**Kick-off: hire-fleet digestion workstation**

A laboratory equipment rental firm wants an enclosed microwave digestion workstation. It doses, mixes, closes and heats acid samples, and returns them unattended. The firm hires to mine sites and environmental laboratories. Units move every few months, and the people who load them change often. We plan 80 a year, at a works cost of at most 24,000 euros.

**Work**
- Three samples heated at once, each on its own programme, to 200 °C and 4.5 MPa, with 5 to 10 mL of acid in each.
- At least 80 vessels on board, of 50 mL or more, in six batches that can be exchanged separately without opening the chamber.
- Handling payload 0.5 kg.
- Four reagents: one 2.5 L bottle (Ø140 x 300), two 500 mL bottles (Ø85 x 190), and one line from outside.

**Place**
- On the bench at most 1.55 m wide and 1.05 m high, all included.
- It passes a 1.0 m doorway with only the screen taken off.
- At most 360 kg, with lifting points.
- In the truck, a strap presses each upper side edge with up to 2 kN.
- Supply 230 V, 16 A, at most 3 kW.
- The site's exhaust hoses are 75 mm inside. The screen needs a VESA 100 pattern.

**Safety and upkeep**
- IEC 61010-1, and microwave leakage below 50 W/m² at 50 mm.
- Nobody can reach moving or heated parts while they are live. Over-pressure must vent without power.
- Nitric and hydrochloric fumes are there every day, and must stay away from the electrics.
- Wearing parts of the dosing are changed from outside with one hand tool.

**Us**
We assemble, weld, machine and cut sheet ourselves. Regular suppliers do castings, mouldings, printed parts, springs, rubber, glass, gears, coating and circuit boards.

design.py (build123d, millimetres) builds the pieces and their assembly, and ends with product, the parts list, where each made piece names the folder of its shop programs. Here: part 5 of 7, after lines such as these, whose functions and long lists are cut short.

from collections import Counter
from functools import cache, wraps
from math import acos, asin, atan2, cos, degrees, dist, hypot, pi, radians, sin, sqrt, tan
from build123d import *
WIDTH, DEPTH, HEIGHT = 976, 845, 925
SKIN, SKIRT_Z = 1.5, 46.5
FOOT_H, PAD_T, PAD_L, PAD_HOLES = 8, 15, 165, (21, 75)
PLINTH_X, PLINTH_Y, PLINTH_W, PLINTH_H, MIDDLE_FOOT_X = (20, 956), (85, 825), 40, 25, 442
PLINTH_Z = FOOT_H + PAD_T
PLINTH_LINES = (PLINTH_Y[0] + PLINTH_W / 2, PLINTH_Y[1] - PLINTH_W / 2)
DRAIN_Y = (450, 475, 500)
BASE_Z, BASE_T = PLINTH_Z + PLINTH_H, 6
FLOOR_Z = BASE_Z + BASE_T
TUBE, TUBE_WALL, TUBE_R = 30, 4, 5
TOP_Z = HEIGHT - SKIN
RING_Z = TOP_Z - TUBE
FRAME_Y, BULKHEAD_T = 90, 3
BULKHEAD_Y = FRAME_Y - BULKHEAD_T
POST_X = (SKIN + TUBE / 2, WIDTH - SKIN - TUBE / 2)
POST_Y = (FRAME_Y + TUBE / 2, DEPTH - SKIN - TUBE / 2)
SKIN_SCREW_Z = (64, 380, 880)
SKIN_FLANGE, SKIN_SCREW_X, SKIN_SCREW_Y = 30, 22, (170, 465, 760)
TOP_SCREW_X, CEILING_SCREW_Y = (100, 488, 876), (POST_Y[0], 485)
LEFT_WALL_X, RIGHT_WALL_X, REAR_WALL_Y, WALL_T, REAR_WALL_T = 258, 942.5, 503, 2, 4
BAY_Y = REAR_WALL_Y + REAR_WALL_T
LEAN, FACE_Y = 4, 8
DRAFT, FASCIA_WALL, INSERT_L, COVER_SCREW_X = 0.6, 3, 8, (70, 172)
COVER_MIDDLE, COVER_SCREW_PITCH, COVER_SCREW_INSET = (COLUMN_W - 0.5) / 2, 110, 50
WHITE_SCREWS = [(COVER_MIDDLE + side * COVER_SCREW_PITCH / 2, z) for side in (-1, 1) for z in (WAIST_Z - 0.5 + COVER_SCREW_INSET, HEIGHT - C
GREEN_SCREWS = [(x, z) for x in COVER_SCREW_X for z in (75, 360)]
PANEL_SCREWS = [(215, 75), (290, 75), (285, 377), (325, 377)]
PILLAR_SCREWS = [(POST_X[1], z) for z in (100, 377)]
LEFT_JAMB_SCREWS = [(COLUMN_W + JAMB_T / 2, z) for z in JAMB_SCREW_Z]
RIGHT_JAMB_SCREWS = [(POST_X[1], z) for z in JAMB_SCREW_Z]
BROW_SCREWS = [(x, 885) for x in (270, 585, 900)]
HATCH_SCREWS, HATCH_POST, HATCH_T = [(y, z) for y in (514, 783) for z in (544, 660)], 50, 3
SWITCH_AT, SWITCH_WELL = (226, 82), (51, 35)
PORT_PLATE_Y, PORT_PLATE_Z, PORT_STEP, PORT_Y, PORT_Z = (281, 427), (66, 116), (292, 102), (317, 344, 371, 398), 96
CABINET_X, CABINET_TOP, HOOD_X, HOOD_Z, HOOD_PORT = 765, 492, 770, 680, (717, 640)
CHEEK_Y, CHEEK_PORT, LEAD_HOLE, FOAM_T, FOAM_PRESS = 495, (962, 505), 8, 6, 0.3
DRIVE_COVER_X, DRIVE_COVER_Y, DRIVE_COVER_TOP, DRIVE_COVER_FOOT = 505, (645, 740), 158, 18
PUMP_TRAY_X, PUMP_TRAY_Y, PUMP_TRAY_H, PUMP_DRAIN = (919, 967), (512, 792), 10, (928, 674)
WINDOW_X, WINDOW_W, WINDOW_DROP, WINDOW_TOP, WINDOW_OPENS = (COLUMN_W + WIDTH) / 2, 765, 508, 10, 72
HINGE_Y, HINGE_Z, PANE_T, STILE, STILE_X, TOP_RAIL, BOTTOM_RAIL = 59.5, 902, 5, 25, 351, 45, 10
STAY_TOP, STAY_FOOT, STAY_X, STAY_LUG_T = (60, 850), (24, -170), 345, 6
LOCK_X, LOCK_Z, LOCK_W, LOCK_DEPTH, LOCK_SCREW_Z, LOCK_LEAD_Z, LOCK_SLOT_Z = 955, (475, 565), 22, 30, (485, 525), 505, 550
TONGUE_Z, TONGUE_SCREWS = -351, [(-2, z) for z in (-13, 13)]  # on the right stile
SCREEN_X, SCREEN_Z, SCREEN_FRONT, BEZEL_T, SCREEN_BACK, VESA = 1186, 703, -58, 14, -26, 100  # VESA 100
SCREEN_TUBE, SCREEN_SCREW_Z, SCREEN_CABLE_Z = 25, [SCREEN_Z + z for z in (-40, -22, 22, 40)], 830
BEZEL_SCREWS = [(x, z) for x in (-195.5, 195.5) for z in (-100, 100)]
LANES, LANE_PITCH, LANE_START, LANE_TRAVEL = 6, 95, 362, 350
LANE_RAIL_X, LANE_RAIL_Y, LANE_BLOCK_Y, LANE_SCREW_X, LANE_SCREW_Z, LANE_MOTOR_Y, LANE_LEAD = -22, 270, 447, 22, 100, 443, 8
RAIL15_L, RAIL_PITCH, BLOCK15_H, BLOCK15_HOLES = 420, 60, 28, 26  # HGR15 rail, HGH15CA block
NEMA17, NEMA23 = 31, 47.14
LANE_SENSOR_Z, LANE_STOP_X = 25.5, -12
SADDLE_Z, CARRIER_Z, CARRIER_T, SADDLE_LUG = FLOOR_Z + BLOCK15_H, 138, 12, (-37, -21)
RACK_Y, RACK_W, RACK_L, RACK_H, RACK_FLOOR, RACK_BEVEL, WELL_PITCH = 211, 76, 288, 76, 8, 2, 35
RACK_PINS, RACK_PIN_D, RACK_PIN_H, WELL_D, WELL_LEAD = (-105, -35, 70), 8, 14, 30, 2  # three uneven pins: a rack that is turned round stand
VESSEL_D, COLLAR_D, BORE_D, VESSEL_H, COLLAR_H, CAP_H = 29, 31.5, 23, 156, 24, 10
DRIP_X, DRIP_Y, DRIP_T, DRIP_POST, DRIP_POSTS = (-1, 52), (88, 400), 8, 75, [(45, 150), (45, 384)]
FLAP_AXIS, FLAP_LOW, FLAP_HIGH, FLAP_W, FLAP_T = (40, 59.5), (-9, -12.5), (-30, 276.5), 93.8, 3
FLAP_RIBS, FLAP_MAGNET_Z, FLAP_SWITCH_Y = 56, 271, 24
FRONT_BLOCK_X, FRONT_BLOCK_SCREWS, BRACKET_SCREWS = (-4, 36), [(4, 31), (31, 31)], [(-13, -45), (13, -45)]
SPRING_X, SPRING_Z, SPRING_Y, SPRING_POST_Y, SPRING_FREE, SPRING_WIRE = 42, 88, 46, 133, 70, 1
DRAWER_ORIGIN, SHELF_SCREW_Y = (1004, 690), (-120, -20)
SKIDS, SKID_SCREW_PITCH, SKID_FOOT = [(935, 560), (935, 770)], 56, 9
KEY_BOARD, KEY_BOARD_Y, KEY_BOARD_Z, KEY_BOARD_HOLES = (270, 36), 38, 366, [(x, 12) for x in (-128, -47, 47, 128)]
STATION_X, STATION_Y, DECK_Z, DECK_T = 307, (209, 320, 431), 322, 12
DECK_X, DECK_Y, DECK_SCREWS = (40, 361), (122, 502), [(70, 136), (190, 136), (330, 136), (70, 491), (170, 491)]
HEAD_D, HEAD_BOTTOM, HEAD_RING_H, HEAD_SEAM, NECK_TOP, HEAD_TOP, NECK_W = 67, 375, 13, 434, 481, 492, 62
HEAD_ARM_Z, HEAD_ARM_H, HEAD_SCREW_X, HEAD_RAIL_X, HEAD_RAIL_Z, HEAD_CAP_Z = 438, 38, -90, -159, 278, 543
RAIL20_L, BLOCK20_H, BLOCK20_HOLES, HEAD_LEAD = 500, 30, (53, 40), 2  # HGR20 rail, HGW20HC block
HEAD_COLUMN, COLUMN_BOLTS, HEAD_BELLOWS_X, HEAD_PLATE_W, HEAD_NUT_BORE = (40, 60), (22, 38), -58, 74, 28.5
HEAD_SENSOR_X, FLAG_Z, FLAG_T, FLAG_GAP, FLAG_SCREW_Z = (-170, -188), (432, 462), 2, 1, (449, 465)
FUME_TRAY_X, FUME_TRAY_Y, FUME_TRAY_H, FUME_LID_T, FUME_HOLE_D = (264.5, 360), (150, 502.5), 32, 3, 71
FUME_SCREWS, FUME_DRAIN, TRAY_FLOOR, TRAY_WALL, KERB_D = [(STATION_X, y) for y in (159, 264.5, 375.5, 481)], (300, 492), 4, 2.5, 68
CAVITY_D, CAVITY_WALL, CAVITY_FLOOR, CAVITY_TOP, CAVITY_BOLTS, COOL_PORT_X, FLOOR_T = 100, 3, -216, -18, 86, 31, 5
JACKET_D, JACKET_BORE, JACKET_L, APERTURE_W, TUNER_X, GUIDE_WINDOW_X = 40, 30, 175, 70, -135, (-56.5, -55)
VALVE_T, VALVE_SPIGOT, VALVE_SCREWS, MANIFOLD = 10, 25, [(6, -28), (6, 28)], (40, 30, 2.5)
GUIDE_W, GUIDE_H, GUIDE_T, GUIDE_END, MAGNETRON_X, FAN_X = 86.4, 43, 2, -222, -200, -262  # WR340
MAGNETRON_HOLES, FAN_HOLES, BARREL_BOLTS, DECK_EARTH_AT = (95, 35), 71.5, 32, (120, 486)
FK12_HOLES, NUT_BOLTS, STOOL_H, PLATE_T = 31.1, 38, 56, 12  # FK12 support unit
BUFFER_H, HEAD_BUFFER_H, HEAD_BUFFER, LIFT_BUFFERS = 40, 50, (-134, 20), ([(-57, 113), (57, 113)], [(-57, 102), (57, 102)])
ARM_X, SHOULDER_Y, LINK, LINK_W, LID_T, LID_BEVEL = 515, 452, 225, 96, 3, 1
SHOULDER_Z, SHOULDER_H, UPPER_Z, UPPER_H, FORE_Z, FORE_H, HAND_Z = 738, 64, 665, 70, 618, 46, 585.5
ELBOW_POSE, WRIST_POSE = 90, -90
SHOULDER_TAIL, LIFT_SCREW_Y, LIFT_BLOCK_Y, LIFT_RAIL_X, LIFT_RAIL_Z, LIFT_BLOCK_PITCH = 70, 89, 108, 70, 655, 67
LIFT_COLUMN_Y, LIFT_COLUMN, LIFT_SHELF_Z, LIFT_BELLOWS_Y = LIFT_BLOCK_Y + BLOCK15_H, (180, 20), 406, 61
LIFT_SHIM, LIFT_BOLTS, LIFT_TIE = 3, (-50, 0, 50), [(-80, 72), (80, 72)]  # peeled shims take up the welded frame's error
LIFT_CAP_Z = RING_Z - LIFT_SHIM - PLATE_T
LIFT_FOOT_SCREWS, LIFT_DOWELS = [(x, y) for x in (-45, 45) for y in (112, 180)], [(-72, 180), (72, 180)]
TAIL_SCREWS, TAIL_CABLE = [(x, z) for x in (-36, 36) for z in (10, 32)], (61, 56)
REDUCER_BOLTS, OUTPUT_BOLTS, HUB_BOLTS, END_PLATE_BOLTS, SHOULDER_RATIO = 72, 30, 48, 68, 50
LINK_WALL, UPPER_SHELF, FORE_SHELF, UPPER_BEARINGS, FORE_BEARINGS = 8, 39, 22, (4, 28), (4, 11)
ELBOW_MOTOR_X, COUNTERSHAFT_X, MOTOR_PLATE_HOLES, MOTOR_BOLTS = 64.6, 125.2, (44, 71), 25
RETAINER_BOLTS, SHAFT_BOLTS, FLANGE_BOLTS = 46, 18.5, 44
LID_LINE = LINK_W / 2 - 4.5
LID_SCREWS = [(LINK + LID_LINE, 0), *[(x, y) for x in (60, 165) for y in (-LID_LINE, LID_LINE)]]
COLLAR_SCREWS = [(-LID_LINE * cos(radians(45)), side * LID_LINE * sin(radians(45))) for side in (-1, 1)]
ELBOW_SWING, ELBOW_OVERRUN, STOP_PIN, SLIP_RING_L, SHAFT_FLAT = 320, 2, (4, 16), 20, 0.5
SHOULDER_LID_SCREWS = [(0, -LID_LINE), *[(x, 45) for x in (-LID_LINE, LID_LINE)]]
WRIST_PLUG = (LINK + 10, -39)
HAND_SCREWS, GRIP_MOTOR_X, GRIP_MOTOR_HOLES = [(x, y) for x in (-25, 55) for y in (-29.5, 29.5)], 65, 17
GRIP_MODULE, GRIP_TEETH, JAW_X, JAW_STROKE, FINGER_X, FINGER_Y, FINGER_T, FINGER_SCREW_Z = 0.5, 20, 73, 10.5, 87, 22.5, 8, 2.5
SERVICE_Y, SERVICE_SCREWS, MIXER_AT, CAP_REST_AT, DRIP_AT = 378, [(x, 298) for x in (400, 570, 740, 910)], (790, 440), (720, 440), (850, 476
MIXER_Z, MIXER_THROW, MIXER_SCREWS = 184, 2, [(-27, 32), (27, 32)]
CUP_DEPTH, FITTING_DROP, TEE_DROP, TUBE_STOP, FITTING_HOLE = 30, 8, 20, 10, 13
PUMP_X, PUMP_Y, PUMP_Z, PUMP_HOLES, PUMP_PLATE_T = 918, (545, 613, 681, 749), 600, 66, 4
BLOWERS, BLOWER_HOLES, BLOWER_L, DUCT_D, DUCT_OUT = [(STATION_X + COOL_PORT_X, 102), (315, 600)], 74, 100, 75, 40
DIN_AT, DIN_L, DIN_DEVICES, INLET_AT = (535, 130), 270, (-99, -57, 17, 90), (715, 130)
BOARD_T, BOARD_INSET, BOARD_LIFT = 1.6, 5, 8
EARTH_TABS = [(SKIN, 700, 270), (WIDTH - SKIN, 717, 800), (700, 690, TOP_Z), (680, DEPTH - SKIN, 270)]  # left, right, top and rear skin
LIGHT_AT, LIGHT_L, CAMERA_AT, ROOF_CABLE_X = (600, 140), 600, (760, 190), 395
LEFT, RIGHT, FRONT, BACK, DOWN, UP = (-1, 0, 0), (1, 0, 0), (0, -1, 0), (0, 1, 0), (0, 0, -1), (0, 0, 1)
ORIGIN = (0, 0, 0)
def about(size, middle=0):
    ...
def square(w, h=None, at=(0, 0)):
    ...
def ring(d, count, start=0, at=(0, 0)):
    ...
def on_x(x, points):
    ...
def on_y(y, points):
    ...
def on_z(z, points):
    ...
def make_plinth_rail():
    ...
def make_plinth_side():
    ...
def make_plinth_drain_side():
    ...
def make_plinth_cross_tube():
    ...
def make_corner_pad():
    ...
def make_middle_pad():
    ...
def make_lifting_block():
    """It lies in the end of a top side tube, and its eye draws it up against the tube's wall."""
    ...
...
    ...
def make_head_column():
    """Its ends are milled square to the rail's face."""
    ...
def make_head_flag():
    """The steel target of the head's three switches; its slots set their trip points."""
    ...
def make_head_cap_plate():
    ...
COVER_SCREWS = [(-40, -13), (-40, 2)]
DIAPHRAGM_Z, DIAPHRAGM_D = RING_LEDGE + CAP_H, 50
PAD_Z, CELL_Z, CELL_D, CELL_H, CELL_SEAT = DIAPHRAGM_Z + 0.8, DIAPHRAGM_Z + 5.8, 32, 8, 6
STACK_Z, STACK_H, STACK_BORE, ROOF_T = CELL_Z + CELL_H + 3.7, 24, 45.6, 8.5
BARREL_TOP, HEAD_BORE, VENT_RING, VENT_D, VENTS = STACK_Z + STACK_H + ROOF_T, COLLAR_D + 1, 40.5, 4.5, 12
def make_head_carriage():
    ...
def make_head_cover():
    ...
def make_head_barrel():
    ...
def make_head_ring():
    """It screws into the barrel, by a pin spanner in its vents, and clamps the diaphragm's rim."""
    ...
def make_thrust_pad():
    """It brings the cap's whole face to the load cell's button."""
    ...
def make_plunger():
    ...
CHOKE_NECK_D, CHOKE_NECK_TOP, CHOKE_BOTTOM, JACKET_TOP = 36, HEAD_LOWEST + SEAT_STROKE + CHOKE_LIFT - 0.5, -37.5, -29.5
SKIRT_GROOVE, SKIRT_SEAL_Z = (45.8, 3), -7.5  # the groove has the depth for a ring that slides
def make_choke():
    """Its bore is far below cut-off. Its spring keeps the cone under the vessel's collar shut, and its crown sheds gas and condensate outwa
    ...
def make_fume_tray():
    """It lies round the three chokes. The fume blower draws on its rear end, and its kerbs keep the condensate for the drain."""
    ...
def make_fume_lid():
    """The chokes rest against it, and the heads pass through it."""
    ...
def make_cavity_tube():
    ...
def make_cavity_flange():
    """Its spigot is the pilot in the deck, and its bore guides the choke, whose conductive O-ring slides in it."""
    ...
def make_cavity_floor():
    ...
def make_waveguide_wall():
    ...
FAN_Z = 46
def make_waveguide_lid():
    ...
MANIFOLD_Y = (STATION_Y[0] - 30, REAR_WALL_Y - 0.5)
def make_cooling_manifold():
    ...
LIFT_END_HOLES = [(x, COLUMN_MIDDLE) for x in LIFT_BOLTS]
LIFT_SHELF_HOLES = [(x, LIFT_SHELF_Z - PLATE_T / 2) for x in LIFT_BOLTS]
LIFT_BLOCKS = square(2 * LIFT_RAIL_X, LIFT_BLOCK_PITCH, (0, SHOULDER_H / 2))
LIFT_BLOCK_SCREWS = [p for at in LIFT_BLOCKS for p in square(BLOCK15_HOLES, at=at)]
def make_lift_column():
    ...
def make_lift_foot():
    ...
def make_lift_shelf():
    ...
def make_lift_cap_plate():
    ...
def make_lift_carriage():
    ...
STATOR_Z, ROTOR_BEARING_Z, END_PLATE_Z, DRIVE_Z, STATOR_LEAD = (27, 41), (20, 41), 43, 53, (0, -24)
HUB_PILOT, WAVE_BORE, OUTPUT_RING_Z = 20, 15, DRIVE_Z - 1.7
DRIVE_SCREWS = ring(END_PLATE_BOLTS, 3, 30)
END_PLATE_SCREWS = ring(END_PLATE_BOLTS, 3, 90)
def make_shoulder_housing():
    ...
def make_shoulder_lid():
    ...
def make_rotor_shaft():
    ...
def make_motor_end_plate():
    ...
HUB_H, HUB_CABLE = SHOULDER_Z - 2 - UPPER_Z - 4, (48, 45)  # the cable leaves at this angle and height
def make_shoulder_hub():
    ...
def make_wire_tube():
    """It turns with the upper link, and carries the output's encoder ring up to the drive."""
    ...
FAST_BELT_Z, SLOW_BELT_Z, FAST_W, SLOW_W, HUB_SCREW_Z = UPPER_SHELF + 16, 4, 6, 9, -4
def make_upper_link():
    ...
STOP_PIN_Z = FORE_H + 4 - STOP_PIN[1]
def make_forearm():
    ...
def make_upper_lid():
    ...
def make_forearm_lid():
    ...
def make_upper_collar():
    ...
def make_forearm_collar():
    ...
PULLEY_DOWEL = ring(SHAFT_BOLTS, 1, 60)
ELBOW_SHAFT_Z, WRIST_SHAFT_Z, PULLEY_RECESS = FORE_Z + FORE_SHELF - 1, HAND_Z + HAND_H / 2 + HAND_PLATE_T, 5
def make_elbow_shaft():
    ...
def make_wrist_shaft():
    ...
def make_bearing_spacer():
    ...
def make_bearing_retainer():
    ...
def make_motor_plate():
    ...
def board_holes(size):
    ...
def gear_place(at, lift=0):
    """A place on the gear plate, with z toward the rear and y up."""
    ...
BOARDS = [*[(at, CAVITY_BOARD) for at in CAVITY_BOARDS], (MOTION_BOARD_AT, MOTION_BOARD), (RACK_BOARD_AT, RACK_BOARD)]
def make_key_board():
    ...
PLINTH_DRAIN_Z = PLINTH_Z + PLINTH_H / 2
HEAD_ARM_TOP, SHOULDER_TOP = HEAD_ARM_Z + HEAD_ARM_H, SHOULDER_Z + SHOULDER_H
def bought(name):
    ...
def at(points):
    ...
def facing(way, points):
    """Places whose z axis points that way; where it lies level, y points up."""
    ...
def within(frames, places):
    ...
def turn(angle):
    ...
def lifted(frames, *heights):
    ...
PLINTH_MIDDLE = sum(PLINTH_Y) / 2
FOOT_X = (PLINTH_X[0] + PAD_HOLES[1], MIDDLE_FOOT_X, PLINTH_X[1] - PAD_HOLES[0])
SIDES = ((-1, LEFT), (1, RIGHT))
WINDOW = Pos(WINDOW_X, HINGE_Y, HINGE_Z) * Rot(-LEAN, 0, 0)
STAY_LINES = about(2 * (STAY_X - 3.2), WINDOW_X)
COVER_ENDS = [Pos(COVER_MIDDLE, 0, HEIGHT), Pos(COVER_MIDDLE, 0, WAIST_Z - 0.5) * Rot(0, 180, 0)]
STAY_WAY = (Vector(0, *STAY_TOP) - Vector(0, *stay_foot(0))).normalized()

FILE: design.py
SCREEN = Pos(SCREEN_X, POST_Y[0], SCREEN_Z) * Rot(-LEAN, 0, 0)
LANE_BLOCK_AT, LANE_MOTOR_AT = Pos(LANE_RAIL_X, LANE_BLOCK_Y, 0), Pos(LANE_SCREW_X, LANE_MOTOR_Y, LANE_SCREW_Z)
LANE_BLOCKS, LANE_MOTORS, LANE_FRONTS = (within(SLIDE_FRAMES, [p]) for p in (LANE_BLOCK_AT, LANE_MOTOR_AT, Pos(0, *FLAP_AXIS)))
LANE_NUTS = within(SLIDE_FRAMES, facing(BACK, [(LANE_SCREW_X, LANE_BLOCK_Y + SADDLE_LUG[1], LANE_SCREW_Z)]))
CARRIERS = within(SLIDE_FRAMES, [Pos(0, RACK_Y, CARRIER_Z)])
RACKS = lifted(CARRIERS[:LANES], CARRIER_T)
VESSELS = within(RACKS, at(on_z(RACK_FLOOR, WELLS)))
HEADS, GUIDES = lifted(STATIONS, HEAD_BOTTOM), lifted(STATIONS, CAVITY_FLOOR + GUIDE_H)
UNDER_FLOORS = lifted(STATIONS, CAVITY_FLOOR - FLOOR_T)
MAGNETRONS, FANS = within(GUIDES, [Pos(MAGNETRON_X, 0, GUIDE_T)]), within(GUIDES, facing(LEFT, [(FAN_X, 0, FAN_Z + 2)]))
LIFT = Pos(ARM_X, SHOULDER_Y, 0)
SPINDLES = [*within(STATIONS, [Pos(HEAD_SCREW_X, 0, 0)]), LIFT * Pos(0, LIFT_SCREW_Y, LIFT_SHELF_Z)]
SPINDLE_MOTORS = lifted(SPINDLES, -PLATE_T - STOOL_H)
SPINDLE_NUTS = [*lifted(SPINDLES[:3], HEAD_ARM_TOP), LIFT * facing(DOWN, [(0, LIFT_SCREW_Y, SHOULDER_Z)])[0]]
SPINDLE_TAILS = lifted(SPINDLES[:3], HEAD_CAP_Z) + lifted(SPINDLES[3:], LIFT_CAP_Z - LIFT_SHELF_Z)
LIFT_RAILS = within([LIFT], facing(FRONT, [(x, LIFT_COLUMN_Y, LIFT_RAIL_Z) for x in about(2 * LIFT_RAIL_X)]))
SHOULDER = LIFT * Pos(0, 0, SHOULDER_Z)
UPPER = LIFT * Pos(0, 0, UPPER_Z) * turn(-90)
FORE = UPPER * Pos(LINK, 0, FORE_Z - UPPER_Z) * turn(ELBOW_POSE)
HAND = FORE * Pos(LINK, 0, HAND_Z - FORE_Z) * turn(WRIST_POSE)
ELBOW, WRIST, COUNTERSHAFT = UPPER * Pos(LINK, 0, 0), FORE * Pos(LINK, 0, 0), UPPER * Pos(COUNTERSHAFT_X, 0, 0)
JOINT_BEARINGS = lifted([ELBOW], *UPPER_BEARINGS) + lifted([WRIST], *FORE_BEARINGS)
RETAINERS = lifted(JOINT_BEARINGS[1::2], 7)
JOINT_PULLEYS = [RETAINERS[0] * turn(ELBOW_POSE), RETAINERS[1] * turn(WRIST_POSE)]
ELBOW_MOTOR, WRIST_MOTOR, MIXER = UPPER * Pos(ELBOW_MOTOR_X, 0, UPPER_SHELF), FORE * Pos(COUNTERSHAFT_X, 0, FORE_SHELF), Pos(*MIXER_AT, MIXER_Z)
DRIVE_PULLEYS = lifted([COUNTERSHAFT * Pos(0, 0, UPPER_SHELF), WRIST_MOTOR], SLOW_BELT_Z)
FAST_PULLEY, COUNTER_PULLEY = within([UPPER], at(on_z(FAST_BELT_Z, [(ELBOW_MOTOR_X, 0), (COUNTERSHAFT_X, 0)])))
SLIP_RINGS = lifted(JOINT_PULLEYS, PULLEY_RECESS - SLIP_RING_L)
LIDS = [UPPER * Pos(0, 0, UPPER_H - LID_T), FORE * Pos(0, 0, FORE_H - LID_T)]
GRIP_MOTOR = HAND * facing(RIGHT, [(GRIP_MOTOR_X, 0, 0)])[0] * turn(90)
FINGERS = within([HAND], [Pos(0, y, 0) for y in (FINGER_Y, -FINGER_Y)])
MIXER_CUP = MIXER * Pos(MIXER_THROW, 0, 28)
PUMPS = facing(RIGHT, [(PUMP_X, y, PUMP_Z) for y in PUMP_Y])
BLOWER_PLACES = facing(BACK, on_y(BAY_Y, BLOWERS))
DIN, INLET = gear_place(DIN_AT), facing(BACK, on_y(DEPTH, [INLET_AT]))[0]
BOARD_POSTS = [gear_place(middle) * p for middle, size in BOARDS for p in at(on_z(0, board_holes(size)))]
LAMP, EYE = facing(DOWN, on_z(RING_Z - SKIN, [LIGHT_AT, CAMERA_AT]))
CABINET_FAN = facing(FRONT, on_y(DEPTH - SKIN, [CABINET_FAN_AT]))[0]
SWITCH, TAB_WAYS = Pos(WIDTH - SKIN, *SWITCH_AT), (RIGHT, LEFT, DOWN, FRONT)
RAIL15_SEAT, RAIL20_SEAT = 15 - 5.3, 17.5 - 8.5
FLAP_MAGNET = Pos(0, flap_y(FLAP_MAGNET_Z) + FLAP_T, FLAP_MAGNET_Z) * Rot(degrees(atan2(flap_y(0) - flap_y(1), 1)), 0, 0)
TONGUE = WINDOW * Pos(STILE_X + STILE / 2, STILE_Y[1], TONGUE_Z)
TRAY_DRAINS, CUP_DRAINS = [Pos(*FUME_DRAIN, DECK_Z), Pos(*PUMP_DRAIN, CABINET_TOP)], at(on_z(DECK_Z - CUP_DEPTH, [CAP_REST_AT, DRIP_AT]))
MANIFOLD_DRAIN = Pos(*DRAIN_HOLES[1], MANIFOLD_TOP - MANIFOLD[1])


if __name__ == "__main__":
    assembly = Compound(children=[
        *[Pos(WIDTH / 2, y, PLINTH_Z) * turn(a) * make_plinth_rail() for y, a in zip(PLINTH_LINES, (0, 180))],  # Plinth rail
        Pos(PLINTH_X[0] + PLINTH_W / 2, PLINTH_MIDDLE, PLINTH_Z) * turn(-90) * make_plinth_side(),  # Plinth side-1
        Pos(PLINTH_X[1] - PLINTH_W / 2, PLINTH_MIDDLE, PLINTH_Z) * turn(90) * make_plinth_drain_side(),  # Plinth drain side-1
        Pos(MIDDLE_FOOT_X, PLINTH_MIDDLE, PLINTH_Z) * make_plinth_cross_tube(),  # Plinth cross tube-1
        *[Pos(x, y, FOOT_H) * turn(a) * make_corner_pad() for y in PLINTH_LINES for x, a in zip(PLINTH_X, (0, 180))],  # Corner pad
        *[Pos(MIDDLE_FOOT_X, y, FOOT_H) * turn(a) * make_middle_pad() for y, a in zip(PLINTH_LINES, (0, 180))],  # Middle pad
        *[Pos(x, y, 0) * bought("Foot") for y in PLINTH_LINES for x in FOOT_X],  # Foot
        *[p * bought("Drain nipple") for p in facing(RIGHT, [(PLINTH_X[1], y, PLINTH_DRAIN_Z) for y in DRAIN_Y])],  # Drain nipple
        *[p * bought("Plinth screw") for p in at(on_z(FLOOR_Z, PLINTH_HOLES))],  # Plinth screw
        Pos() * make_base_plate(),  # Base plate-1
        *[Pos(POST_X[i], POST_Y[j], FLOOR_Z) * turn(a) * make_post() for i, j, a in ((0, 0, 90), (0, 1, 90), (1, 1, 0))],  # Post
        Pos(POST_X[1], POST_Y[0], FLOOR_Z) * make_screen_post(),  # Screen post-1
        *[Pos(0, y, RING_Z) * make_top_rail() for y in POST_Y],  # Top rail
        *[Pos(x, 0, RING_Z) * make_top_side() for x in POST_X],  # Top side
        *[Pos(x, y, TOP_Z - TUBE_WALL) * make_lifting_block() for x in POST_X for y in POST_Y],  # Lifting block
        Pos() * make_top_cross_tube(),  # Top cross tube-1
        Pos() * make_wall_tube(),  # Wall tube-1
        Pos() * make_front_bearer(),  # Front bearer-1
        Pos(0, REAR_WALL_Y, DECK_Z - DECK_T) * Rot(180, 0, 0) * make_rear_bearer(),  # Rear bearer-1
        Pos() * make_front_bulkhead(),  # Front bulkhead-1
        Pos() * make_rear_wall(),  # Rear wall-1
        Pos() * make_left_wall(),  # Left wall-1
        Pos() * make_right_wall(),  # Right wall-1
        Pos() * make_switch_box(),  # Switch box-1
        Pos() * make_partition(),  # Partition-1
        Pos() * bought("Wall seal"),  # Wall seal-1
        Pos() * bought("Cable seal"),  # Cable seal-1
        Pos() * make_fume_baffle(),  # Fume baffle-1
        Pos() * make_reagent_cabinet(),  # Reagent cabinet-1
        Pos() * make_pump_plate(),  # Pump plate-1
        Pos() * make_pump_hood(),  # Pump hood-1
        Pos() * make_cabinet_cheek(),  # Cabinet cheek-1
        Pos() * make_drive_cover(),  # Drive cover-1
        *[Pos(0, y + side * WALL_T / 2, 0) * make_drive_cover_side() for y, (side, _) in zip(DRIVE_WAY, SIDES)],  # Drive cover side
        *[p * bought("Drive cover screw") for p in at(on_z(FLOOR_Z + WALL_T, DRIVE_COVER_SCREWS))],  # Drive cover screw
        *[p * bought("Lead grommet") for p in facing(LEFT, on_x(DRIVE_COVER_X, DRIVE_LEADS)) + facing(FRONT, on_y(CHEEK_Y, [CHEEK_PORT]))],  # Lead grommet
        Pos() * bought("Rear foam"),  # Rear foam-1
        Pos() * bought("Side foam"),  # Side foam-1
        Pos(0, 0, CABINET_TOP) * make_pump_tray(),  # Pump tray-1
        *[p * bought("Tray drain") for p in TRAY_DRAINS],  # Tray drain
        *[Pos(x, HINGE_Y, HINGE_Z) * make_hinge_lug() for x in about(2 * (STILE_X + STILE + 3), WINDOW_X)],  # Hinge lug
        *[Pos(x, *STAY_TOP) * make_stay_lug() for x in about(2 * STAY_X + STAY_LUG_T, WINDOW_X)],  # Stay lug
        *[facing(way, [(ROOF_CABLE_X, y, RING_Z + TUBE / 2)])[0] * bought("Tube grommet") for y, way in zip(CROSS_Y, (FRONT, BACK))],  # Tube grommet
        *[p * bought("Tube grommet") for p in facing(BACK, [(POST_X[1], FRAME_Y + TUBE, SCREEN_CABLE_Z)])],  # Tube grommet
        *[p * bought("Drain grommet") for p in at(on_z(FLOOR_Z, DRAIN_HOLES))],  # Drain grommet
        facing(BACK, on_y(FRAME_Y, [KEY_CABLE_HOLE]))[0] * bought("Bulkhead grommet"),  # Bulkhead grommet-1
        facing(FRONT, on_y(REAR_WALL_Y, [REAGENT_PORT]))[0] * bought("Wall grommet"),  # Wall grommet-1
        Pos(*BOTTLE_PORT, CABINET_TOP) * bought("Cabinet grommet"),  # Cabinet grommet-1
        facing(LEFT, on_x(HOOD_X, [HOOD_PORT]))[0] * bought("Cabinet grommet"),  # Cabinet grommet-2
        facing(RIGHT, [(WIDTH - SKIN - TUBE_WALL, POST_Y[0], SCREEN_Z)])[0] * bought("Post bush"),  # Post bush-1

        Pos() * make_right_skin(),  # Right skin-1
        Pos() * make_left_skin(),  # Left skin-1
        Pos() * make_top_skin(),  # Top skin-1
        Pos() * make_rear_skin(),  # Rear skin-1
        *[facing(way, [p])[0] * bought("Earth tab") for p, way in zip(EARTH_TABS, TAB_WAYS)],  # Earth tab
        *[p * bought("Right skin screw") for p in facing(RIGHT, [(WIDTH, POST_Y[1], z) for z in SKIN_SCREW_Z])],  # Right skin screw
        *[p * bought("Left skin screw") for p in facing(LEFT, [(0, y, z) for y in POST_Y for z in SKIN_SCREW_Z])],  # Left skin screw
        *[Pos(x, y, HEIGHT) * bought("Top screw") for xs, ys in ((TOP_SCREW_X, POST_Y), ((SKIN_SCREW_X, WIDTH - SKIN_SCREW_X), SKIN_SCREW_Y)) for x in xs for y in ys],  # Top screw
        *[p * bought("Rear screw") for p in facing(BACK, on_y(DEPTH, REAR_SCREWS))],  # Rear screw
        *[Pos(x, y, HEIGHT) * bought("Lifting eye") for x in POST_X for y in POST_Y],  # Lifting eye
        *[p * bought("Duct grommet") for p in facing(BACK, on_y(DEPTH, BLOWERS))],  # Duct grommet
        Pos() * make_pump_window(),  # Pump window-1
        *[p * bought("Hatch post") for p in facing(RIGHT, on_x(PUMP_X, HATCH_SCREWS))],  # Hatch post
        *[p * bought("Hatch screw") for p in facing(RIGHT, on_x(PUMP_X + HATCH_POST + HATCH_T, HATCH_SCREWS))],  # Hatch screw
        SWITCH * make_switch_well(),  # Switch well-1
        SWITCH * Pos(-6, 0, 0) * bought("Power switch"),  # Power switch-1
        Pos() * make_port_plate(),  # Port plate-1
        *[p * bought("Port grommet") for p in facing(RIGHT, [(WIDTH - SKIN - 5, y, PORT_Z) for y in PORT_Y])],  # Port grommet
        INLET * bought("Mains inlet"),  # Mains inlet-1
        *[p * bought("Inlet screw") for p in facing(BACK, on_y(DEPTH + 2.5, INLET_SCREWS))],  # Inlet screw
        *[p * bought("Inlet nut") for p in facing(FRONT, on_y(DEPTH - SKIN, INLET_SCREWS))],  # Inlet nut
        CABINET_FAN * bought("Cabinet fan"),  # Cabinet fan-1
        *[CABINET_FAN * p * bought("Cabinet fan screw") for p in facing(DOWN, on_z(-SKIN, square(FAN_HOLES)))],  # Cabinet fan screw
        *[CABINET_FAN * p * bought("Cabinet fan nut") for p in at(on_z(25, square(FAN_HOLES)))],  # Cabinet fan nut
        Pos() * make_ceiling(),  # Ceiling-1
        *[p * bought("Ceiling screw") for p in facing(DOWN, on_z(RING_Z - SKIN, CEILING_SCREWS[1::2]))],  # Ceiling screw
        Pos() * make_light_shade(),  # Light shade-1
        *[p * bought("Shade spacer") for p in at(on_z(SHADE_Z + SKIN, SHADE_SCREWS))],  # Shade spacer
        *[p * bought("Shade screw") for p in facing(DOWN, on_z(SHADE_Z, SHADE_SCREWS))],  # Shade screw
        *[p * bought("Ceiling nut") for p in at(on_z(RING_Z, LIGHT_SCREWS + CAMERA_SCREWS))],  # Ceiling nut
        LAMP * bought("Light"),  # Light-1
        EYE * bought("Camera"),  # Camera-1
        *[p * bought("Light screw") for p in facing(DOWN, on_z(RING_Z - SKIN - 2, LIGHT_SCREWS + CAMERA_SCREWS))],  # Light screw
        Pos() * make_brow(),  # Brow-1
        *[p * bought("Brow screw") for p in facing(FRONT, on_y(BULKHEAD_Y - SKIN, BROW_SCREWS))],  # Brow screw

        Pos() * make_upper_cover(),  # Upper cover-1
        *[p * make_cover_end() for p in COVER_ENDS],  # Cover end
        *[p * bought("Cover nut") for p in within(COVER_ENDS, facing(FRONT, [(x, BULKHEAD_Y - WALL_T, -COVER_SCREW_INSET) for x in about(COVER_SCREW_PITCH)]))],  # Cover nut
        Pos() * make_lower_cover(),  # Lower cover-1
        *[p * bought("Cover screw") for p in facing(BACK, on_y(FRAME_Y, WHITE_SCREWS + GREEN_SCREWS))],  # Cover screw
        Pos() * make_fascia_panel(),  # Fascia panel-1
        Pos() * make_fascia_pillar(),  # Fascia pillar-1
        Pos() * make_key_rail(),  # Key rail-1
        *[p * bought("Insert") for p in facing(BACK, on_y(BULKHEAD_Y, GREEN_SCREWS + PANEL_SCREWS + PILLAR_SCREWS))],  # Insert

        *[p * bought("Panel screw") for p in facing(BACK, on_y(FRAME_Y, PANEL_SCREWS))],  # Panel screw
        *[p * bought("Pillar screw") for p in facing(BACK, on_y(FRAME_Y + TUBE_WALL, PILLAR_SCREWS))],  # Pillar screw
        *[p * make_key() for p in KEY_PLACES],  # Key
        *[p * bought("Key contact") for p in LANE_FRAMES],  # Key contact
        *[p * make_key_board() for p in KEY_BOARD_PLACES],  # Key board
        *[p * bought("Key board screw") for p in within(KEY_BOARD_PLACES, facing(DOWN, on_z(0, KEY_BOARD_HOLES)))],  # Key board screw
        GUARD * bought("Window switch"),  # Window switch-1
        *[GUARD * Pos(x, 0, 11) * bought("Switch screw") for x in GUARD_SCREWS],  # Switch screw
        *[GUARD * p * bought("Switch nut") for p in facing(DOWN, [(x, 0, -FASCIA_WALL) for x in GUARD_SCREWS])],  # Switch nut
        *[p * bought("Flap switch") for p in FLAP_SWITCHES],  # Flap switch
        *[p * bought("Flap switch screw") for p in within(FLAP_SWITCHES, facing(DOWN, [(x, 0, -3) for x in GUARD_SCREWS]))],  # Flap switch screw
        Pos() * bought("Guard lock"),  # Guard lock-1
        *[p * bought("Lock screw") for p in facing(FRONT, [(LOCK_X, BULKHEAD_Y - LOCK_DEPTH, z) for z in LOCK_SCREW_Z])],  # Lock screw
        Pos() * make_left_jamb(),  # Left jamb-1
        Pos() * make_right_jamb(),  # Right jamb-1
        *[p * bought("Left jamb screw") for p in facing(BACK, on_y(FRAME_Y, LEFT_JAMB_SCREWS))],  # Left jamb screw
        *[p * bought("Right jamb screw") for p in facing(BACK, on_y(FRAME_Y + TUBE_WALL, RIGHT_JAMB_SCREWS))],  # Right jamb screw

        WINDOW * make_pane(),  # Pane-1
        *[WINDOW * Pos(x, 0, 0) * make_stile() for x in about(2 * STILE_X + STILE)],  # Stile
        WINDOW * make_window_head(),  # Window head-1
        WINDOW * make_window_sill(),  # Window sill-1
        WINDOW * Pos(0, STILE_Y[0] - PANE_T, -WINDOW_DROP) * Rot(-90, 0, 0) * make_window_lip(),  # Window lip-1
        WINDOW * Pos(GUARD_AT[0] - WINDOW_X, STILE_Y[1], BOTTOM_RAIL / 2 - WINDOW_DROP) * bought("Switch magnet"),  # Switch magnet-1
        TONGUE * bought("Lock tongue"),  # Lock tongue-1
        *[TONGUE * p * bought("Tongue screw") for p in facing(BACK, on_y(2, TONGUE_SCREWS))],  # Tongue screw
        *[WINDOW * Pos(x, *STAY_FOOT) * make_window_lug() for x in about(2 * STAY_X + STAY_LUG_T)],  # Window lug
        *[WINDOW * facing(way, [(side * (STILE_X + 0.5), 0, 0)])[0] * bought("Hinge pin") for side, way in SIDES],  # Hinge pin
        *[Plane((x, *STAY_TOP), RIGHT, STAY_WAY).location * bought("Gas spring") for x in STAY_LINES],  # Gas spring
        *[Plane((x, *stay_foot(0)), RIGHT, STAY_WAY).location * bought("Gas spring rod") for x in STAY_LINES],  # Gas spring rod
        *[facing(way, [(WINDOW_X - side * STAY_X, *end)])[0] * bought("Stay screw") for end in (STAY_TOP, stay_foot(0)) for side, way in SIDES[::-1]],  # Stay screw

        Pos(WIDTH, POST_Y[0], SCREEN_Z) * make_screen_flange(),  # Screen flange-1
        Pos(WIDTH + 5, POST_Y[0], SCREEN_Z) * make_screen_arm(),  # Screen arm-1
        facing(LEFT, [(WIDTH + 5 + SCREEN_ARM_L, POST_Y[0], SCREEN_Z)])[0] * bought("Tube plug"),  # Tube plug-1
        *[p * bought("Screen flange screw") for p in facing(RIGHT, [(WIDTH + 5, POST_Y[0], z) for z in SCREEN_SCREW_Z])],  # Screen flange screw
        SCREEN * make_screen_bezel(),  # Screen bezel-1
        SCREEN * bought("Display"),  # Display-1
        SCREEN * make_screen_back(),  # Screen back-1
        *[SCREEN * p * bought("Vesa insert") for p in facing(BACK, on_y(SCREEN_BACK, square(VESA)))],  # Vesa insert
        SCREEN * bought("Panel computer"),  # Panel computer-1
        *[SCREEN * p * bought("Computer screw") for p in facing(FRONT, on_y(SCREEN_BACK - 11, COMPUTER_SCREWS))],  # Computer screw
        *[SCREEN * p * bought("Bezel screw") for p in facing(BACK, on_y(SCREEN_FRONT + BEZEL_T + 3, BEZEL_SCREWS))],  # Bezel screw
        *[SCREEN * Pos(x, 0, 0) * make_screen_clamp() for x in about(VESA)],  # Screen clamp
        *[SCREEN * p * bought("Vesa screw") for p in facing(BACK, on_y(SCREEN_BACK + 6, square(VESA)))],  # Vesa screw
        *[SCREEN * Pos(x, PINCH_Y, 10) * bought("Pinch screw") for x in about(VESA)],  # Pinch screw
        *[p * bought("Tilt pin") for p in facing(FRONT, [(x, POST_Y[0] - TILT_PIN_R[0], SCREEN_Z) for x in about(VESA, SCREEN_X)])],  # Tilt pin

        *[p * Pos(LANE_RAIL_X, LANE_RAIL_Y, FLOOR_Z) * bought("Lane rail") for p in SLIDE_FRAMES],  # Lane rail
        *[p * Pos(LANE_RAIL_X, LANE_RAIL_Y + y, FLOOR_Z + RAIL15_SEAT) * bought("Lane rail screw") for p in SLIDE_FRAMES for y in RAIL15_HOLES],  # Lane rail screw
        *[p * bought("Lane block") for p in lifted(LANE_BLOCKS, FLOOR_Z)],  # Lane block
        *[p * make_saddle() for p in lifted(LANE_BLOCKS, SADDLE_Z)],  # Saddle
        *[p * bought("Saddle screw") for p in within(LANE_BLOCKS, at(on_z(SADDLE_Z + 10, square(BLOCK15_HOLES))))],  # Saddle screw
        *[p * bought("Lane nut") for p in LANE_NUTS],  # Lane nut
        *[p * Pos(0, y, 3.5) * bought("Lane nut screw") for p in LANE_NUTS for y in about(16)],  # Lane nut screw
        *[p * make_motor_bracket() for p in LANE_MOTORS],  # Motor bracket
        *[p * bought("Bracket screw") for p in within(LANE_MOTORS, at(on_z(FLOOR_Z + 3 - LANE_SCREW_Z, BRACKET_SCREWS)))],  # Bracket screw
        *[p * bought("Lane motor") for p in within(LANE_MOTORS, facing(FRONT, [ORIGIN]))],  # Lane motor
        *[p * bought("Lane spindle") for p in within(LANE_MOTORS, facing(FRONT, [ORIGIN]))],  # Lane spindle
        *[p * bought("Lane motor screw") for p in within(LANE_MOTORS, facing(FRONT, on_y(-3, square(NEMA17))))],  # Lane motor screw
        *[p * bought("Lane sensor") for p in within(LANE_MOTORS, facing(FRONT, [(0, -LANE_SENSOR_OUT, LANE_SENSOR_Z)]))],  # Lane sensor
        *[p * bought("Lane sensor nut") for p in within(LANE_MOTORS, facing(FRONT, [(0, -3, LANE_SENSOR_Z)]))],  # Lane sensor nut
        *[p * bought("Lane stop") for p in within(LANE_MOTORS, facing(FRONT, [(LANE_STOP_X, -3, LANE_SENSOR_Z)]))],  # Lane stop
        *[p * make_front_block() for p in LANE_FRONTS],  # Front block
        *[p * bought("Lane bush") for p in within(LANE_FRONTS, facing(BACK, [(LANE_SCREW_X, 12, LANE_SCREW_Z - FLAP_AXIS[1])]))],  # Lane bush
        *[p * bought("Front block screw") for p in within(LANE_FRONTS, at(on_z(FLAP_AXIS[1] - FLOOR_Z, FRONT_BLOCK_SCREWS)))],  # Front block screw
        *[p * make_carrier() for p in CARRIERS],  # Carrier
        *[p * bought("Carrier screw") for p in within(CARRIERS, at(on_z(CARRIER_T - 6.5, CARRIER_SCREWS)))],  # Carrier screw
        *[p * Pos(0, y, 0) * bought("Rack pin") for p in RACKS for y in RACK_PINS],  # Rack pin
        *[p * bought("Drip post") for p in within(LANE_FRAMES, at(on_z(FLOOR_Z, DRIP_POSTS)))],  # Drip post
        *[p * make_drip_tray() for p in lifted(LANE_FRAMES, DRIP_Z)],  # Drip tray
        *[p * bought("Tray screw") for p in within(LANE_FRAMES, at(on_z(DRIP_Z + DRIP_T, DRIP_POSTS)))],  # Tray screw
        *[p * make_flap() for p in LANE_FRONTS[:LANES]],  # Flap
        *[p * FLAP_MAGNET * bought("Flap magnet") for p in LANE_FRONTS[:LANES]],  # Flap magnet
        *[p * bought("Flap pin") for p in within(LANE_FRONTS[:LANES], facing(RIGHT, [(FRONT_BLOCK_X[0] - 5, 0, 0)]))],  # Flap pin
        *[p * make_flap_spring() for p in within(LANE_FRAMES, facing(BACK, [(SPRING_X, SPRING_Y, SPRING_Z)]))],  # Flap spring
        *[p * Pos(SPRING_X, SPRING_POST_Y, FLOOR_Z) * bought("Spring post") for p in LANE_FRAMES],  # Spring post
        *[p * make_rack() for p in RACKS],  # Rack
        *[p * make_vessel() for p in VESSELS],  # Vessel
        *[p * make_cap() for p in lifted(VESSELS, VESSEL_H)],  # Cap
        Pos() * make_drawer_front(),  # Drawer front-1
        Pos() * bought("Safety edge"),  # Safety edge-1
        Pos() * make_drawer_shelf(),  # Drawer shelf-1
        *[CARRIERS[LANES] * Pos(0, y, CARRIER_T + WALL_T) * bought("Shelf screw") for y in SHELF_SCREW_Y],  # Shelf screw
        *[p * make_drawer_skid() for p in at(on_z(FLOOR_Z, SKIDS))],  # Drawer skid
        *[p * bought("Skid screw") for p in at(on_z(FLOOR_Z + SKID_FOOT, SKID_SCREWS))],  # Skid screw
        Pos(*TRAY_AT, SHELF_Z + WALL_T) * bought("Spill tray"),  # Spill tray-1
        Pos(*BOTTLES[0], SHELF_Z + WALL_T + 6) * bought("Large bottle"),  # Large bottle-1
        *[p * bought("Small bottle") for p in at(on_z(SHELF_Z + WALL_T + 6, BOTTLES[1:]))],  # Small bottle

        Pos() * make_cavity_deck(),  # Cavity deck-1
        *[p * bought("Deck screw") for p in at(on_z(DECK_Z, DECK_SCREWS))],  # Deck screw
        *[p * bought("Screw support") for p in SPINDLES],  # Screw support
        *[p * bought("Support sleeve") for p in SPINDLES],  # Support sleeve
        *[p * bought("Support screw") for p in within(SPINDLES, at(on_z(6, square(FK12_HOLES))))],  # Support screw
        *[p * bought("Coupling") for p in SPINDLES],  # Coupling
        *[p * make_motor_stool() for p in SPINDLE_MOTORS],  # Motor stool
        *[p * bought("Stool screw") for p in within(SPINDLE_MOTORS, facing(DOWN, on_z(-5, square(NEMA23))))],  # Stool screw
        *[p * bought("Nut screw") for p in within(SPINDLE_NUTS, at(on_z(10, NUT_HOLES)))],  # Nut screw
        *[p * bought("Tail bearing inner ring") for p in SPINDLE_TAILS],  # Tail bearing inner ring
        *[p * bought("Tail bearing outer ring") for p in SPINDLE_TAILS],  # Tail bearing outer ring
        *[p * bought("Head buffer") for p in within(STATIONS, at(on_z(0, [HEAD_BUFFER])))],  # Head buffer
        *[p * bought("Buffer") for p in within([LIFT], at(on_z(LIFT_SHELF_Z, LIFT_BUFFERS[0])))],  # Buffer
        *[p * bought("Buffer") for p in within(STATIONS, facing(DOWN, on_z(HEAD_CAP_Z, [HEAD_BUFFER]))) + within([LIFT], facing(DOWN, on_z(LIFT_CAP_Z + LIFT_SHIM, LIFT_BUFFERS[1])))],  # Buffer
        *[p * bought("Head motor") for p in SPINDLE_MOTORS[:3]],  # Head motor
        *[p * bought("Head rotor") for p in SPINDLE_MOTORS[:3]],  # Head rotor
        *[p * bought("Head spindle") for p in SPINDLES[:3]],  # Head spindle
        *[p * bought("Head nut") for p in SPINDLE_NUTS[:3]],  # Head nut
        *[p * Pos(COLUMN_X, 0, 0) * make_head_column() for p in STATIONS],  # Head column
        *[p * bought("Column screw") for p in within(STATIONS, facing(DOWN, on_z(-DECK_T, COLUMN_HOLES)))],  # Column screw
        *[p * bought("Head rail") for p in within(STATIONS, facing(RIGHT, [(HEAD_RAIL_X, 0, HEAD_RAIL_Z)]))],  # Head rail
        *[p * bought("Head rail screw") for p in within(STATIONS, facing(RIGHT, [(HEAD_RAIL_X + RAIL20_SEAT, 0, HEAD_RAIL_Z + z) for z in RAIL20_HOLES]))],  # Head rail screw
        *[p * bought("Head block") for p in within(STATIONS, facing(RIGHT, [(HEAD_RAIL_X, 0, HEAD_BLOCK_Z)]))],  # Head block
        *[p * bought("Head sensor") for p in within(STATIONS, facing(FRONT, on_y(FLAG_Y + FLAG_GAP, HEAD_SENSORS.values())))],  # Head sensor
        *[p * bought("Head sensor nut") for p in within(STATIONS, facing(FRONT, on_y(-HEAD_COLUMN[1] / 2, HEAD_SENSORS.values())))],  # Head sensor nut
        *[p * make_head_carriage() for p in lifted(STATIONS, HEAD_ARM_Z)],  # Head carriage
        *[p * make_head_flag() for p in STATIONS],  # Head flag
        *[p * bought("Flag screw") for p in within(STATIONS, facing(FRONT, [(FLAG_SCREW_X, FLAG_Y - FLAG_T, z) for z in FLAG_SCREW_Z]))],  # Flag screw
        *[p * bought("Head block screw") for p in within(STATIONS, facing(RIGHT, on_x(HEAD_RAIL_X + BLOCK20_H + 12, square(*BLOCK20_HOLES, at=(0, HEAD_BLOCK_Z)))))],  # Head block screw
        *[p * make_head_cap_plate() for p in lifted(STATIONS, HEAD_CAP_Z)],  # Head cap plate
        *[p * bought("Cap plate screw") for p in within(STATIONS, at(on_z(HEAD_CAP_Z + PLATE_T, COLUMN_TOP_HOLES)))],  # Cap plate screw
        *[p * Pos(HEAD_BELLOWS_X, 0, 0) * turn(90) * bought("Lower head bellows") for p in STATIONS],  # Lower head bellows
        *[p * Pos(HEAD_BELLOWS_X, 0, HEAD_ARM_TOP) * turn(90) * bought("Upper head bellows") for p in STATIONS],  # Upper head bellows
        *[p * make_head_cover() for p in lifted(STATIONS, HEAD_SEAM)],  # Head cover
        *[p * bought("Head cover screw") for p in within(STATIONS, at(on_z(NECK_TOP, COVER_SCREWS)))],  # Head cover screw
        *[p * make_head_barrel() for p in HEADS],  # Head barrel
        *[p * bought("Barrel screw") for p in within(STATIONS, at(on_z(HEAD_ARM_TOP, ring(BARREL_BOLTS, 4))))],  # Barrel screw
        *[p * make_head_ring() for p in HEADS],  # Head ring
        *[p * bought("Diaphragm") for p in lifted(HEADS, DIAPHRAGM_Z)],  # Diaphragm
        *[p * make_thrust_pad() for p in lifted(HEADS, PAD_Z)],  # Thrust pad
        *[p * make_plunger() for p in lifted(HEADS, CELL_Z + CELL_H - CELL_SEAT)],  # Plunger
        *[p * bought("Disc springs") for p in lifted(HEADS, STACK_Z)],  # Disc springs
        *[p * bought("Relief screw") for p in lifted(HEADS, BARREL_TOP)],  # Relief screw
        *[p * bought("Load cell") for p in lifted(HEADS, CELL_Z)],  # Load cell
        *[p * make_choke() for p in STATIONS],  # Choke
        *[p * bought("Choke spring") for p in lifted(STATIONS, FLANGE_TOP)],  # Choke spring
        *[p * bought("Skirt seal") for p in lifted(STATIONS, SKIRT_SEAL_Z)],  # Skirt seal
        Pos(0, 0, DECK_Z) * make_fume_tray(),  # Fume tray-1
        Pos(0, 0, DECK_Z + FUME_TRAY_H) * make_fume_lid(),  # Fume lid-1
        *[p * bought("Fume lid screw") for p in at(on_z(DECK_Z + FUME_TRAY_H + FUME_LID_T, FUME_SCREWS))],  # Fume lid screw
        *[p * bought("Pressure jacket") for p in lifted(STATIONS, JACKET_TOP - JACKET_L)],  # Pressure jacket
        *[p * bought("Pedestal") for p in lifted(STATIONS, CAVITY_FLOOR)],  # Pedestal
        *[p * make_cavity_tube() for p in lifted(STATIONS, CAVITY_FLOOR)],  # Cavity tube
        *[p * make_cavity_flange() for p in lifted(STATIONS, CAVITY_TOP)],  # Cavity flange
        *[p * make_cavity_floor() for p in lifted(STATIONS, CAVITY_FLOOR)],  # Cavity floor
        *[p * make_waveguide_wall() for p in lifted(STATIONS, CAVITY_FLOOR)],  # Waveguide wall
        *[p * bought("Guide window") for p in lifted(STATIONS, CAVITY_FLOOR)],  # Guide window
        *[p * make_waveguide_lid() for p in GUIDES],  # Waveguide lid
        *[p * bought("Cavity screw") for p in within(STATIONS, at(on_z(0, square(CAVITY_BOLTS))))],  # Cavity screw
        *[p * bought("Magnetron") for p in MAGNETRONS],  # Magnetron
        *[p * bought("Magnetron stud") for p in within(MAGNETRONS, at(on_z(-GUIDE_T, square(*MAGNETRON_HOLES))))],  # Magnetron stud
        *[p * bought("Magnetron nut") for p in within(MAGNETRONS, at(on_z(3, square(*MAGNETRON_HOLES))))],  # Magnetron nut
        *[p * bought("Magnetron fan") for p in FANS],  # Magnetron fan
        *[p * bought("Fan screw") for p in within(FANS, at(on_z(25, square(FAN_HOLES))))],  # Fan screw
        *[p * bought("Fan nut") for p in within(FANS, facing(DOWN, on_z(-GUIDE_T, square(FAN_HOLES))))],  # Fan nut
        *[p * bought("Infrared sensor") for p in UNDER_FLOORS],  # Infrared sensor
        *[p * bought("Tuning screw") for p in within(UNDER_FLOORS, facing(DOWN, [(TUNER_X, 0, -11)]))],  # Tuning screw
        *[p * bought("Tuning nut") for p in within(UNDER_FLOORS, facing(DOWN, [(TUNER_X, 0, 0)]))],  # Tuning nut
        *[p * bought("Air valve") for p in UNDER_FLOORS],  # Air valve
        Pos() * make_cooling_manifold(),  # Cooling manifold-1
        Pos(STATION_X + COOL_PORT_X, MANIFOLD_Y[0], MANIFOLD_TOP - MANIFOLD[1] / 2) * bought("Manifold plug"),  # Manifold plug-1
        MANIFOLD_DRAIN * bought("Manifold elbow"),  # Manifold elbow-1
        *[p * bought("Manifold screw") for p in within(UNDER_FLOORS, facing(DOWN, on_z(-VALVE_T, VALVE_SCREWS)))],  # Manifold screw

        LIFT * make_lift_column(),  # Lift column-1
        LIFT * Pos(0, 0, FLOOR_Z) * make_lift_foot(),  # Lift foot-1
        LIFT * Pos(0, 0, LIFT_SHELF_Z - PLATE_T) * make_lift_shelf(),  # Lift shelf-1
        LIFT * Pos(0, 0, LIFT_CAP_Z) * make_lift_cap_plate(),  # Lift cap plate-1
        *[LIFT * p * bought("Lift end screw") for way, z in ((DOWN, FLOOR_Z), (UP, LIFT_CAP_Z + PLATE_T)) for p in facing(way, on_z(z, LIFT_END_HOLES))],  # Lift end screw
        *[LIFT * p * bought("Lift foot screw") for p in at(on_z(FLOOR_Z + PLATE_T, LIFT_FOOT_SCREWS))],  # Lift foot screw
        *[LIFT * p * bought("Lift dowel") for p in at(on_z(BASE_Z, LIFT_DOWELS))],  # Lift dowel
        *[LIFT * p * bought("Lift shim") for p in at(on_z(RING_Z - LIFT_SHIM, LIFT_TIE))],  # Lift shim
        *[LIFT * p * bought("Tie screw") for p in facing(DOWN, on_z(LIFT_CAP_Z, LIFT_TIE))],  # Tie screw
        *[LIFT * p * bought("Lift shelf screw") for p in facing(BACK, on_y(LIFT_COLUMN_Y + LIFT_COLUMN[1], LIFT_SHELF_HOLES))],  # Lift shelf screw
        *[p * bought("Lift rail") for p in LIFT_RAILS],  # Lift rail
        *[p * Pos(0, y, RAIL15_SEAT) * bought("Lift rail screw") for p in LIFT_RAILS for y in RAIL15_HOLES],  # Lift rail screw
        *[SHOULDER * p * bought("Lift block") for p in facing(FRONT, on_y(LIFT_COLUMN_Y, LIFT_BLOCKS))],  # Lift block
        SPINDLE_MOTORS[3] * bought("Lift motor"),  # Lift motor-1
        SPINDLE_MOTORS[3] * bought("Lift rotor"),  # Lift rotor-1
        SPINDLES[3] * bought("Lift spindle"),  # Lift spindle-1
        SPINDLE_NUTS[3] * bought("Lift nut"),  # Lift nut-1
        SHOULDER * make_lift_carriage(),  # Lift carriage-1
        *[SHOULDER * p * bought("Lift block screw") for p in facing(FRONT, on_y(LIFT_BLOCK_Y - 12, LIFT_BLOCK_SCREWS))],  # Lift block screw

        *[SHOULDER * p * bought("Tail screw") for p in facing(BACK, on_y(LIFT_BLOCK_Y, TAIL_SCREWS))],  # Tail screw
        LIFT * Pos(0, LIFT_BELLOWS_Y, LIFT_SHELF_Z) * bought("Lower lift bellows"),  # Lower lift bellows-1
        LIFT * Pos(0, LIFT_BELLOWS_Y, SHOULDER_TOP) * bought("Upper lift bellows"),  # Upper lift bellows-1

        SHOULDER * make_shoulder_housing(),  # Shoulder housing-1
        SHOULDER * Pos(0, 0, SHOULDER_H - LID_T) * make_shoulder_lid(),  # Shoulder lid-1
        *[SHOULDER * p * bought("Shoulder lid screw") for p in at(on_z(SHOULDER_H, SHOULDER_LID_SCREWS))],  # Shoulder lid screw
        SHOULDER * bought("Reducer case"),  # Reducer case-1
        SHOULDER * turn(-90) * bought("Reducer output"),  # Reducer output-1
        SHOULDER * Pos(0, 0, 8) * bought("Wave generator"),  # Wave generator-1
        *[SHOULDER * p * bought("Reducer screw") for p in facing(DOWN, on_z(3.5, ring(REDUCER_BOLTS, 6)))],  # Reducer screw
        SHOULDER * make_rotor_shaft(),  # Rotor shaft-1
        *[p * bought("Rotor bearing inner ring") for p in lifted([SHOULDER], *ROTOR_BEARING_Z)],  # Rotor bearing inner ring
        *[p * bought("Rotor bearing outer ring") for p in lifted([SHOULDER], *ROTOR_BEARING_Z)],  # Rotor bearing outer ring
        SHOULDER * Pos(0, 0, STATOR_Z[0]) * bought("Shoulder stator"),  # Shoulder stator-1
        SHOULDER * Pos(0, 0, STATOR_Z[0] + 1) * bought("Shoulder rotor"),  # Shoulder rotor-1
        SHOULDER * Pos(0, 0, END_PLATE_Z) * make_motor_end_plate(),  # Motor end plate-1
        *[SHOULDER * p * bought("End plate screw") for p in at(on_z(END_PLATE_Z + 5, END_PLATE_SCREWS))],  # End plate screw
        SHOULDER * Pos(0, 0, DRIVE_Z - 4.5) * bought("Encoder ring"),  # Encoder ring-1
        SHOULDER * Pos(0, 0, DRIVE_Z) * bought("Shoulder drive"),  # Shoulder drive-1
        *[SHOULDER * p * bought("Drive screw") for p in at(on_z(DRIVE_Z + BOARD_T, DRIVE_SCREWS))],  # Drive screw
        UPPER * Pos(0, 0, 4) * make_shoulder_hub(),  # Shoulder hub-1
        *[UPPER * p * bought("Output screw") for p in facing(DOWN, on_z(HUB_H - 2, ring(OUTPUT_BOLTS, 6)))],  # Output screw
        UPPER * Pos(0, 0, HUB_H - 2) * make_wire_tube(),  # Wire tube-1
        SHOULDER * Pos(0, 0, OUTPUT_RING_Z) * bought("Output encoder ring"),  # Output encoder ring-1

        UPPER * make_upper_link(),  # Upper link-1
        *[UPPER * p * bought("Hub screw") for p in facing(DOWN, on_z(0, ring(HUB_BOLTS, 6, 30)))],  # Hub screw
        FORE * make_forearm(),  # Forearm-1
        LIDS[0] * make_upper_lid(),  # Upper lid-1
        LIDS[1] * make_forearm_lid(),  # Forearm lid-1
        *[p * bought("Link lid screw") for p in within(LIDS, at(on_z(LID_T, LID_SCREWS)))],  # Link lid screw
        LIDS[0] * make_upper_collar(),  # Upper collar-1
        LIDS[1] * make_forearm_collar(),  # Forearm collar-1
        *[p * bought("Collar screw") for p in within(LIDS, at(on_z(LID_T, COLLAR_SCREWS)))],  # Collar screw
        FORE * Pos(-LID_LINE, 0, STOP_PIN_Z) * bought("Stop pin"),  # Stop pin-1
        FORE * facing(DOWN, on_z(0, [WRIST_PLUG]))[0] * bought("Wrist plug"),  # Wrist plug-1
        *[p * bought("Joint bearing inner ring") for p in JOINT_BEARINGS],  # Joint bearing inner ring
        *[p * bought("Joint bearing outer ring") for p in JOINT_BEARINGS],  # Joint bearing outer ring
        JOINT_BEARINGS[0] * Pos(0, 0, 7) * make_bearing_spacer(),  # Bearing spacer-1
        *[p * make_bearing_retainer() for p in RETAINERS],  # Bearing retainer
        *[p * bought("Retainer screw") for p in within(RETAINERS, at(on_z(2, ring(RETAINER_BOLTS, 3))))],  # Retainer screw
        FORE * Pos(0, 0, ELBOW_SHAFT_Z - FORE_Z) * make_elbow_shaft(),  # Elbow shaft-1
        *[FORE * p * bought("Elbow flange screw") for p in at(on_z(ELBOW_SHAFT_Z - FORE_Z + 8, ring(FLANGE_BOLTS, 4, 45)))],  # Elbow flange screw
        HAND * Pos(0, 0, WRIST_SHAFT_Z - HAND_Z) * make_wrist_shaft(),  # Wrist shaft-1
        *[p * bought("Joint pulley") for p in JOINT_PULLEYS],  # Joint pulley
        *[p * bought("Pulley screw") for p in within(JOINT_PULLEYS, at(on_z(9, ring(SHAFT_BOLTS, 3))))],  # Pulley screw
        *[p * bought("Pulley dowel") for p in within(JOINT_PULLEYS, at(on_z(PULLEY_RECESS - 6, PULLEY_DOWEL)))],  # Pulley dowel
        *[p * bought("Slip ring") for p in SLIP_RINGS],  # Slip ring
        *[p * make_motor_plate() for p in (ELBOW_MOTOR, WRIST_MOTOR)],  # Motor plate
        *[p * bought("Motor plate screw") for p in within((ELBOW_MOTOR, WRIST_MOTOR), at(on_z(3, square(*MOTOR_PLATE_HOLES))))],  # Motor plate screw
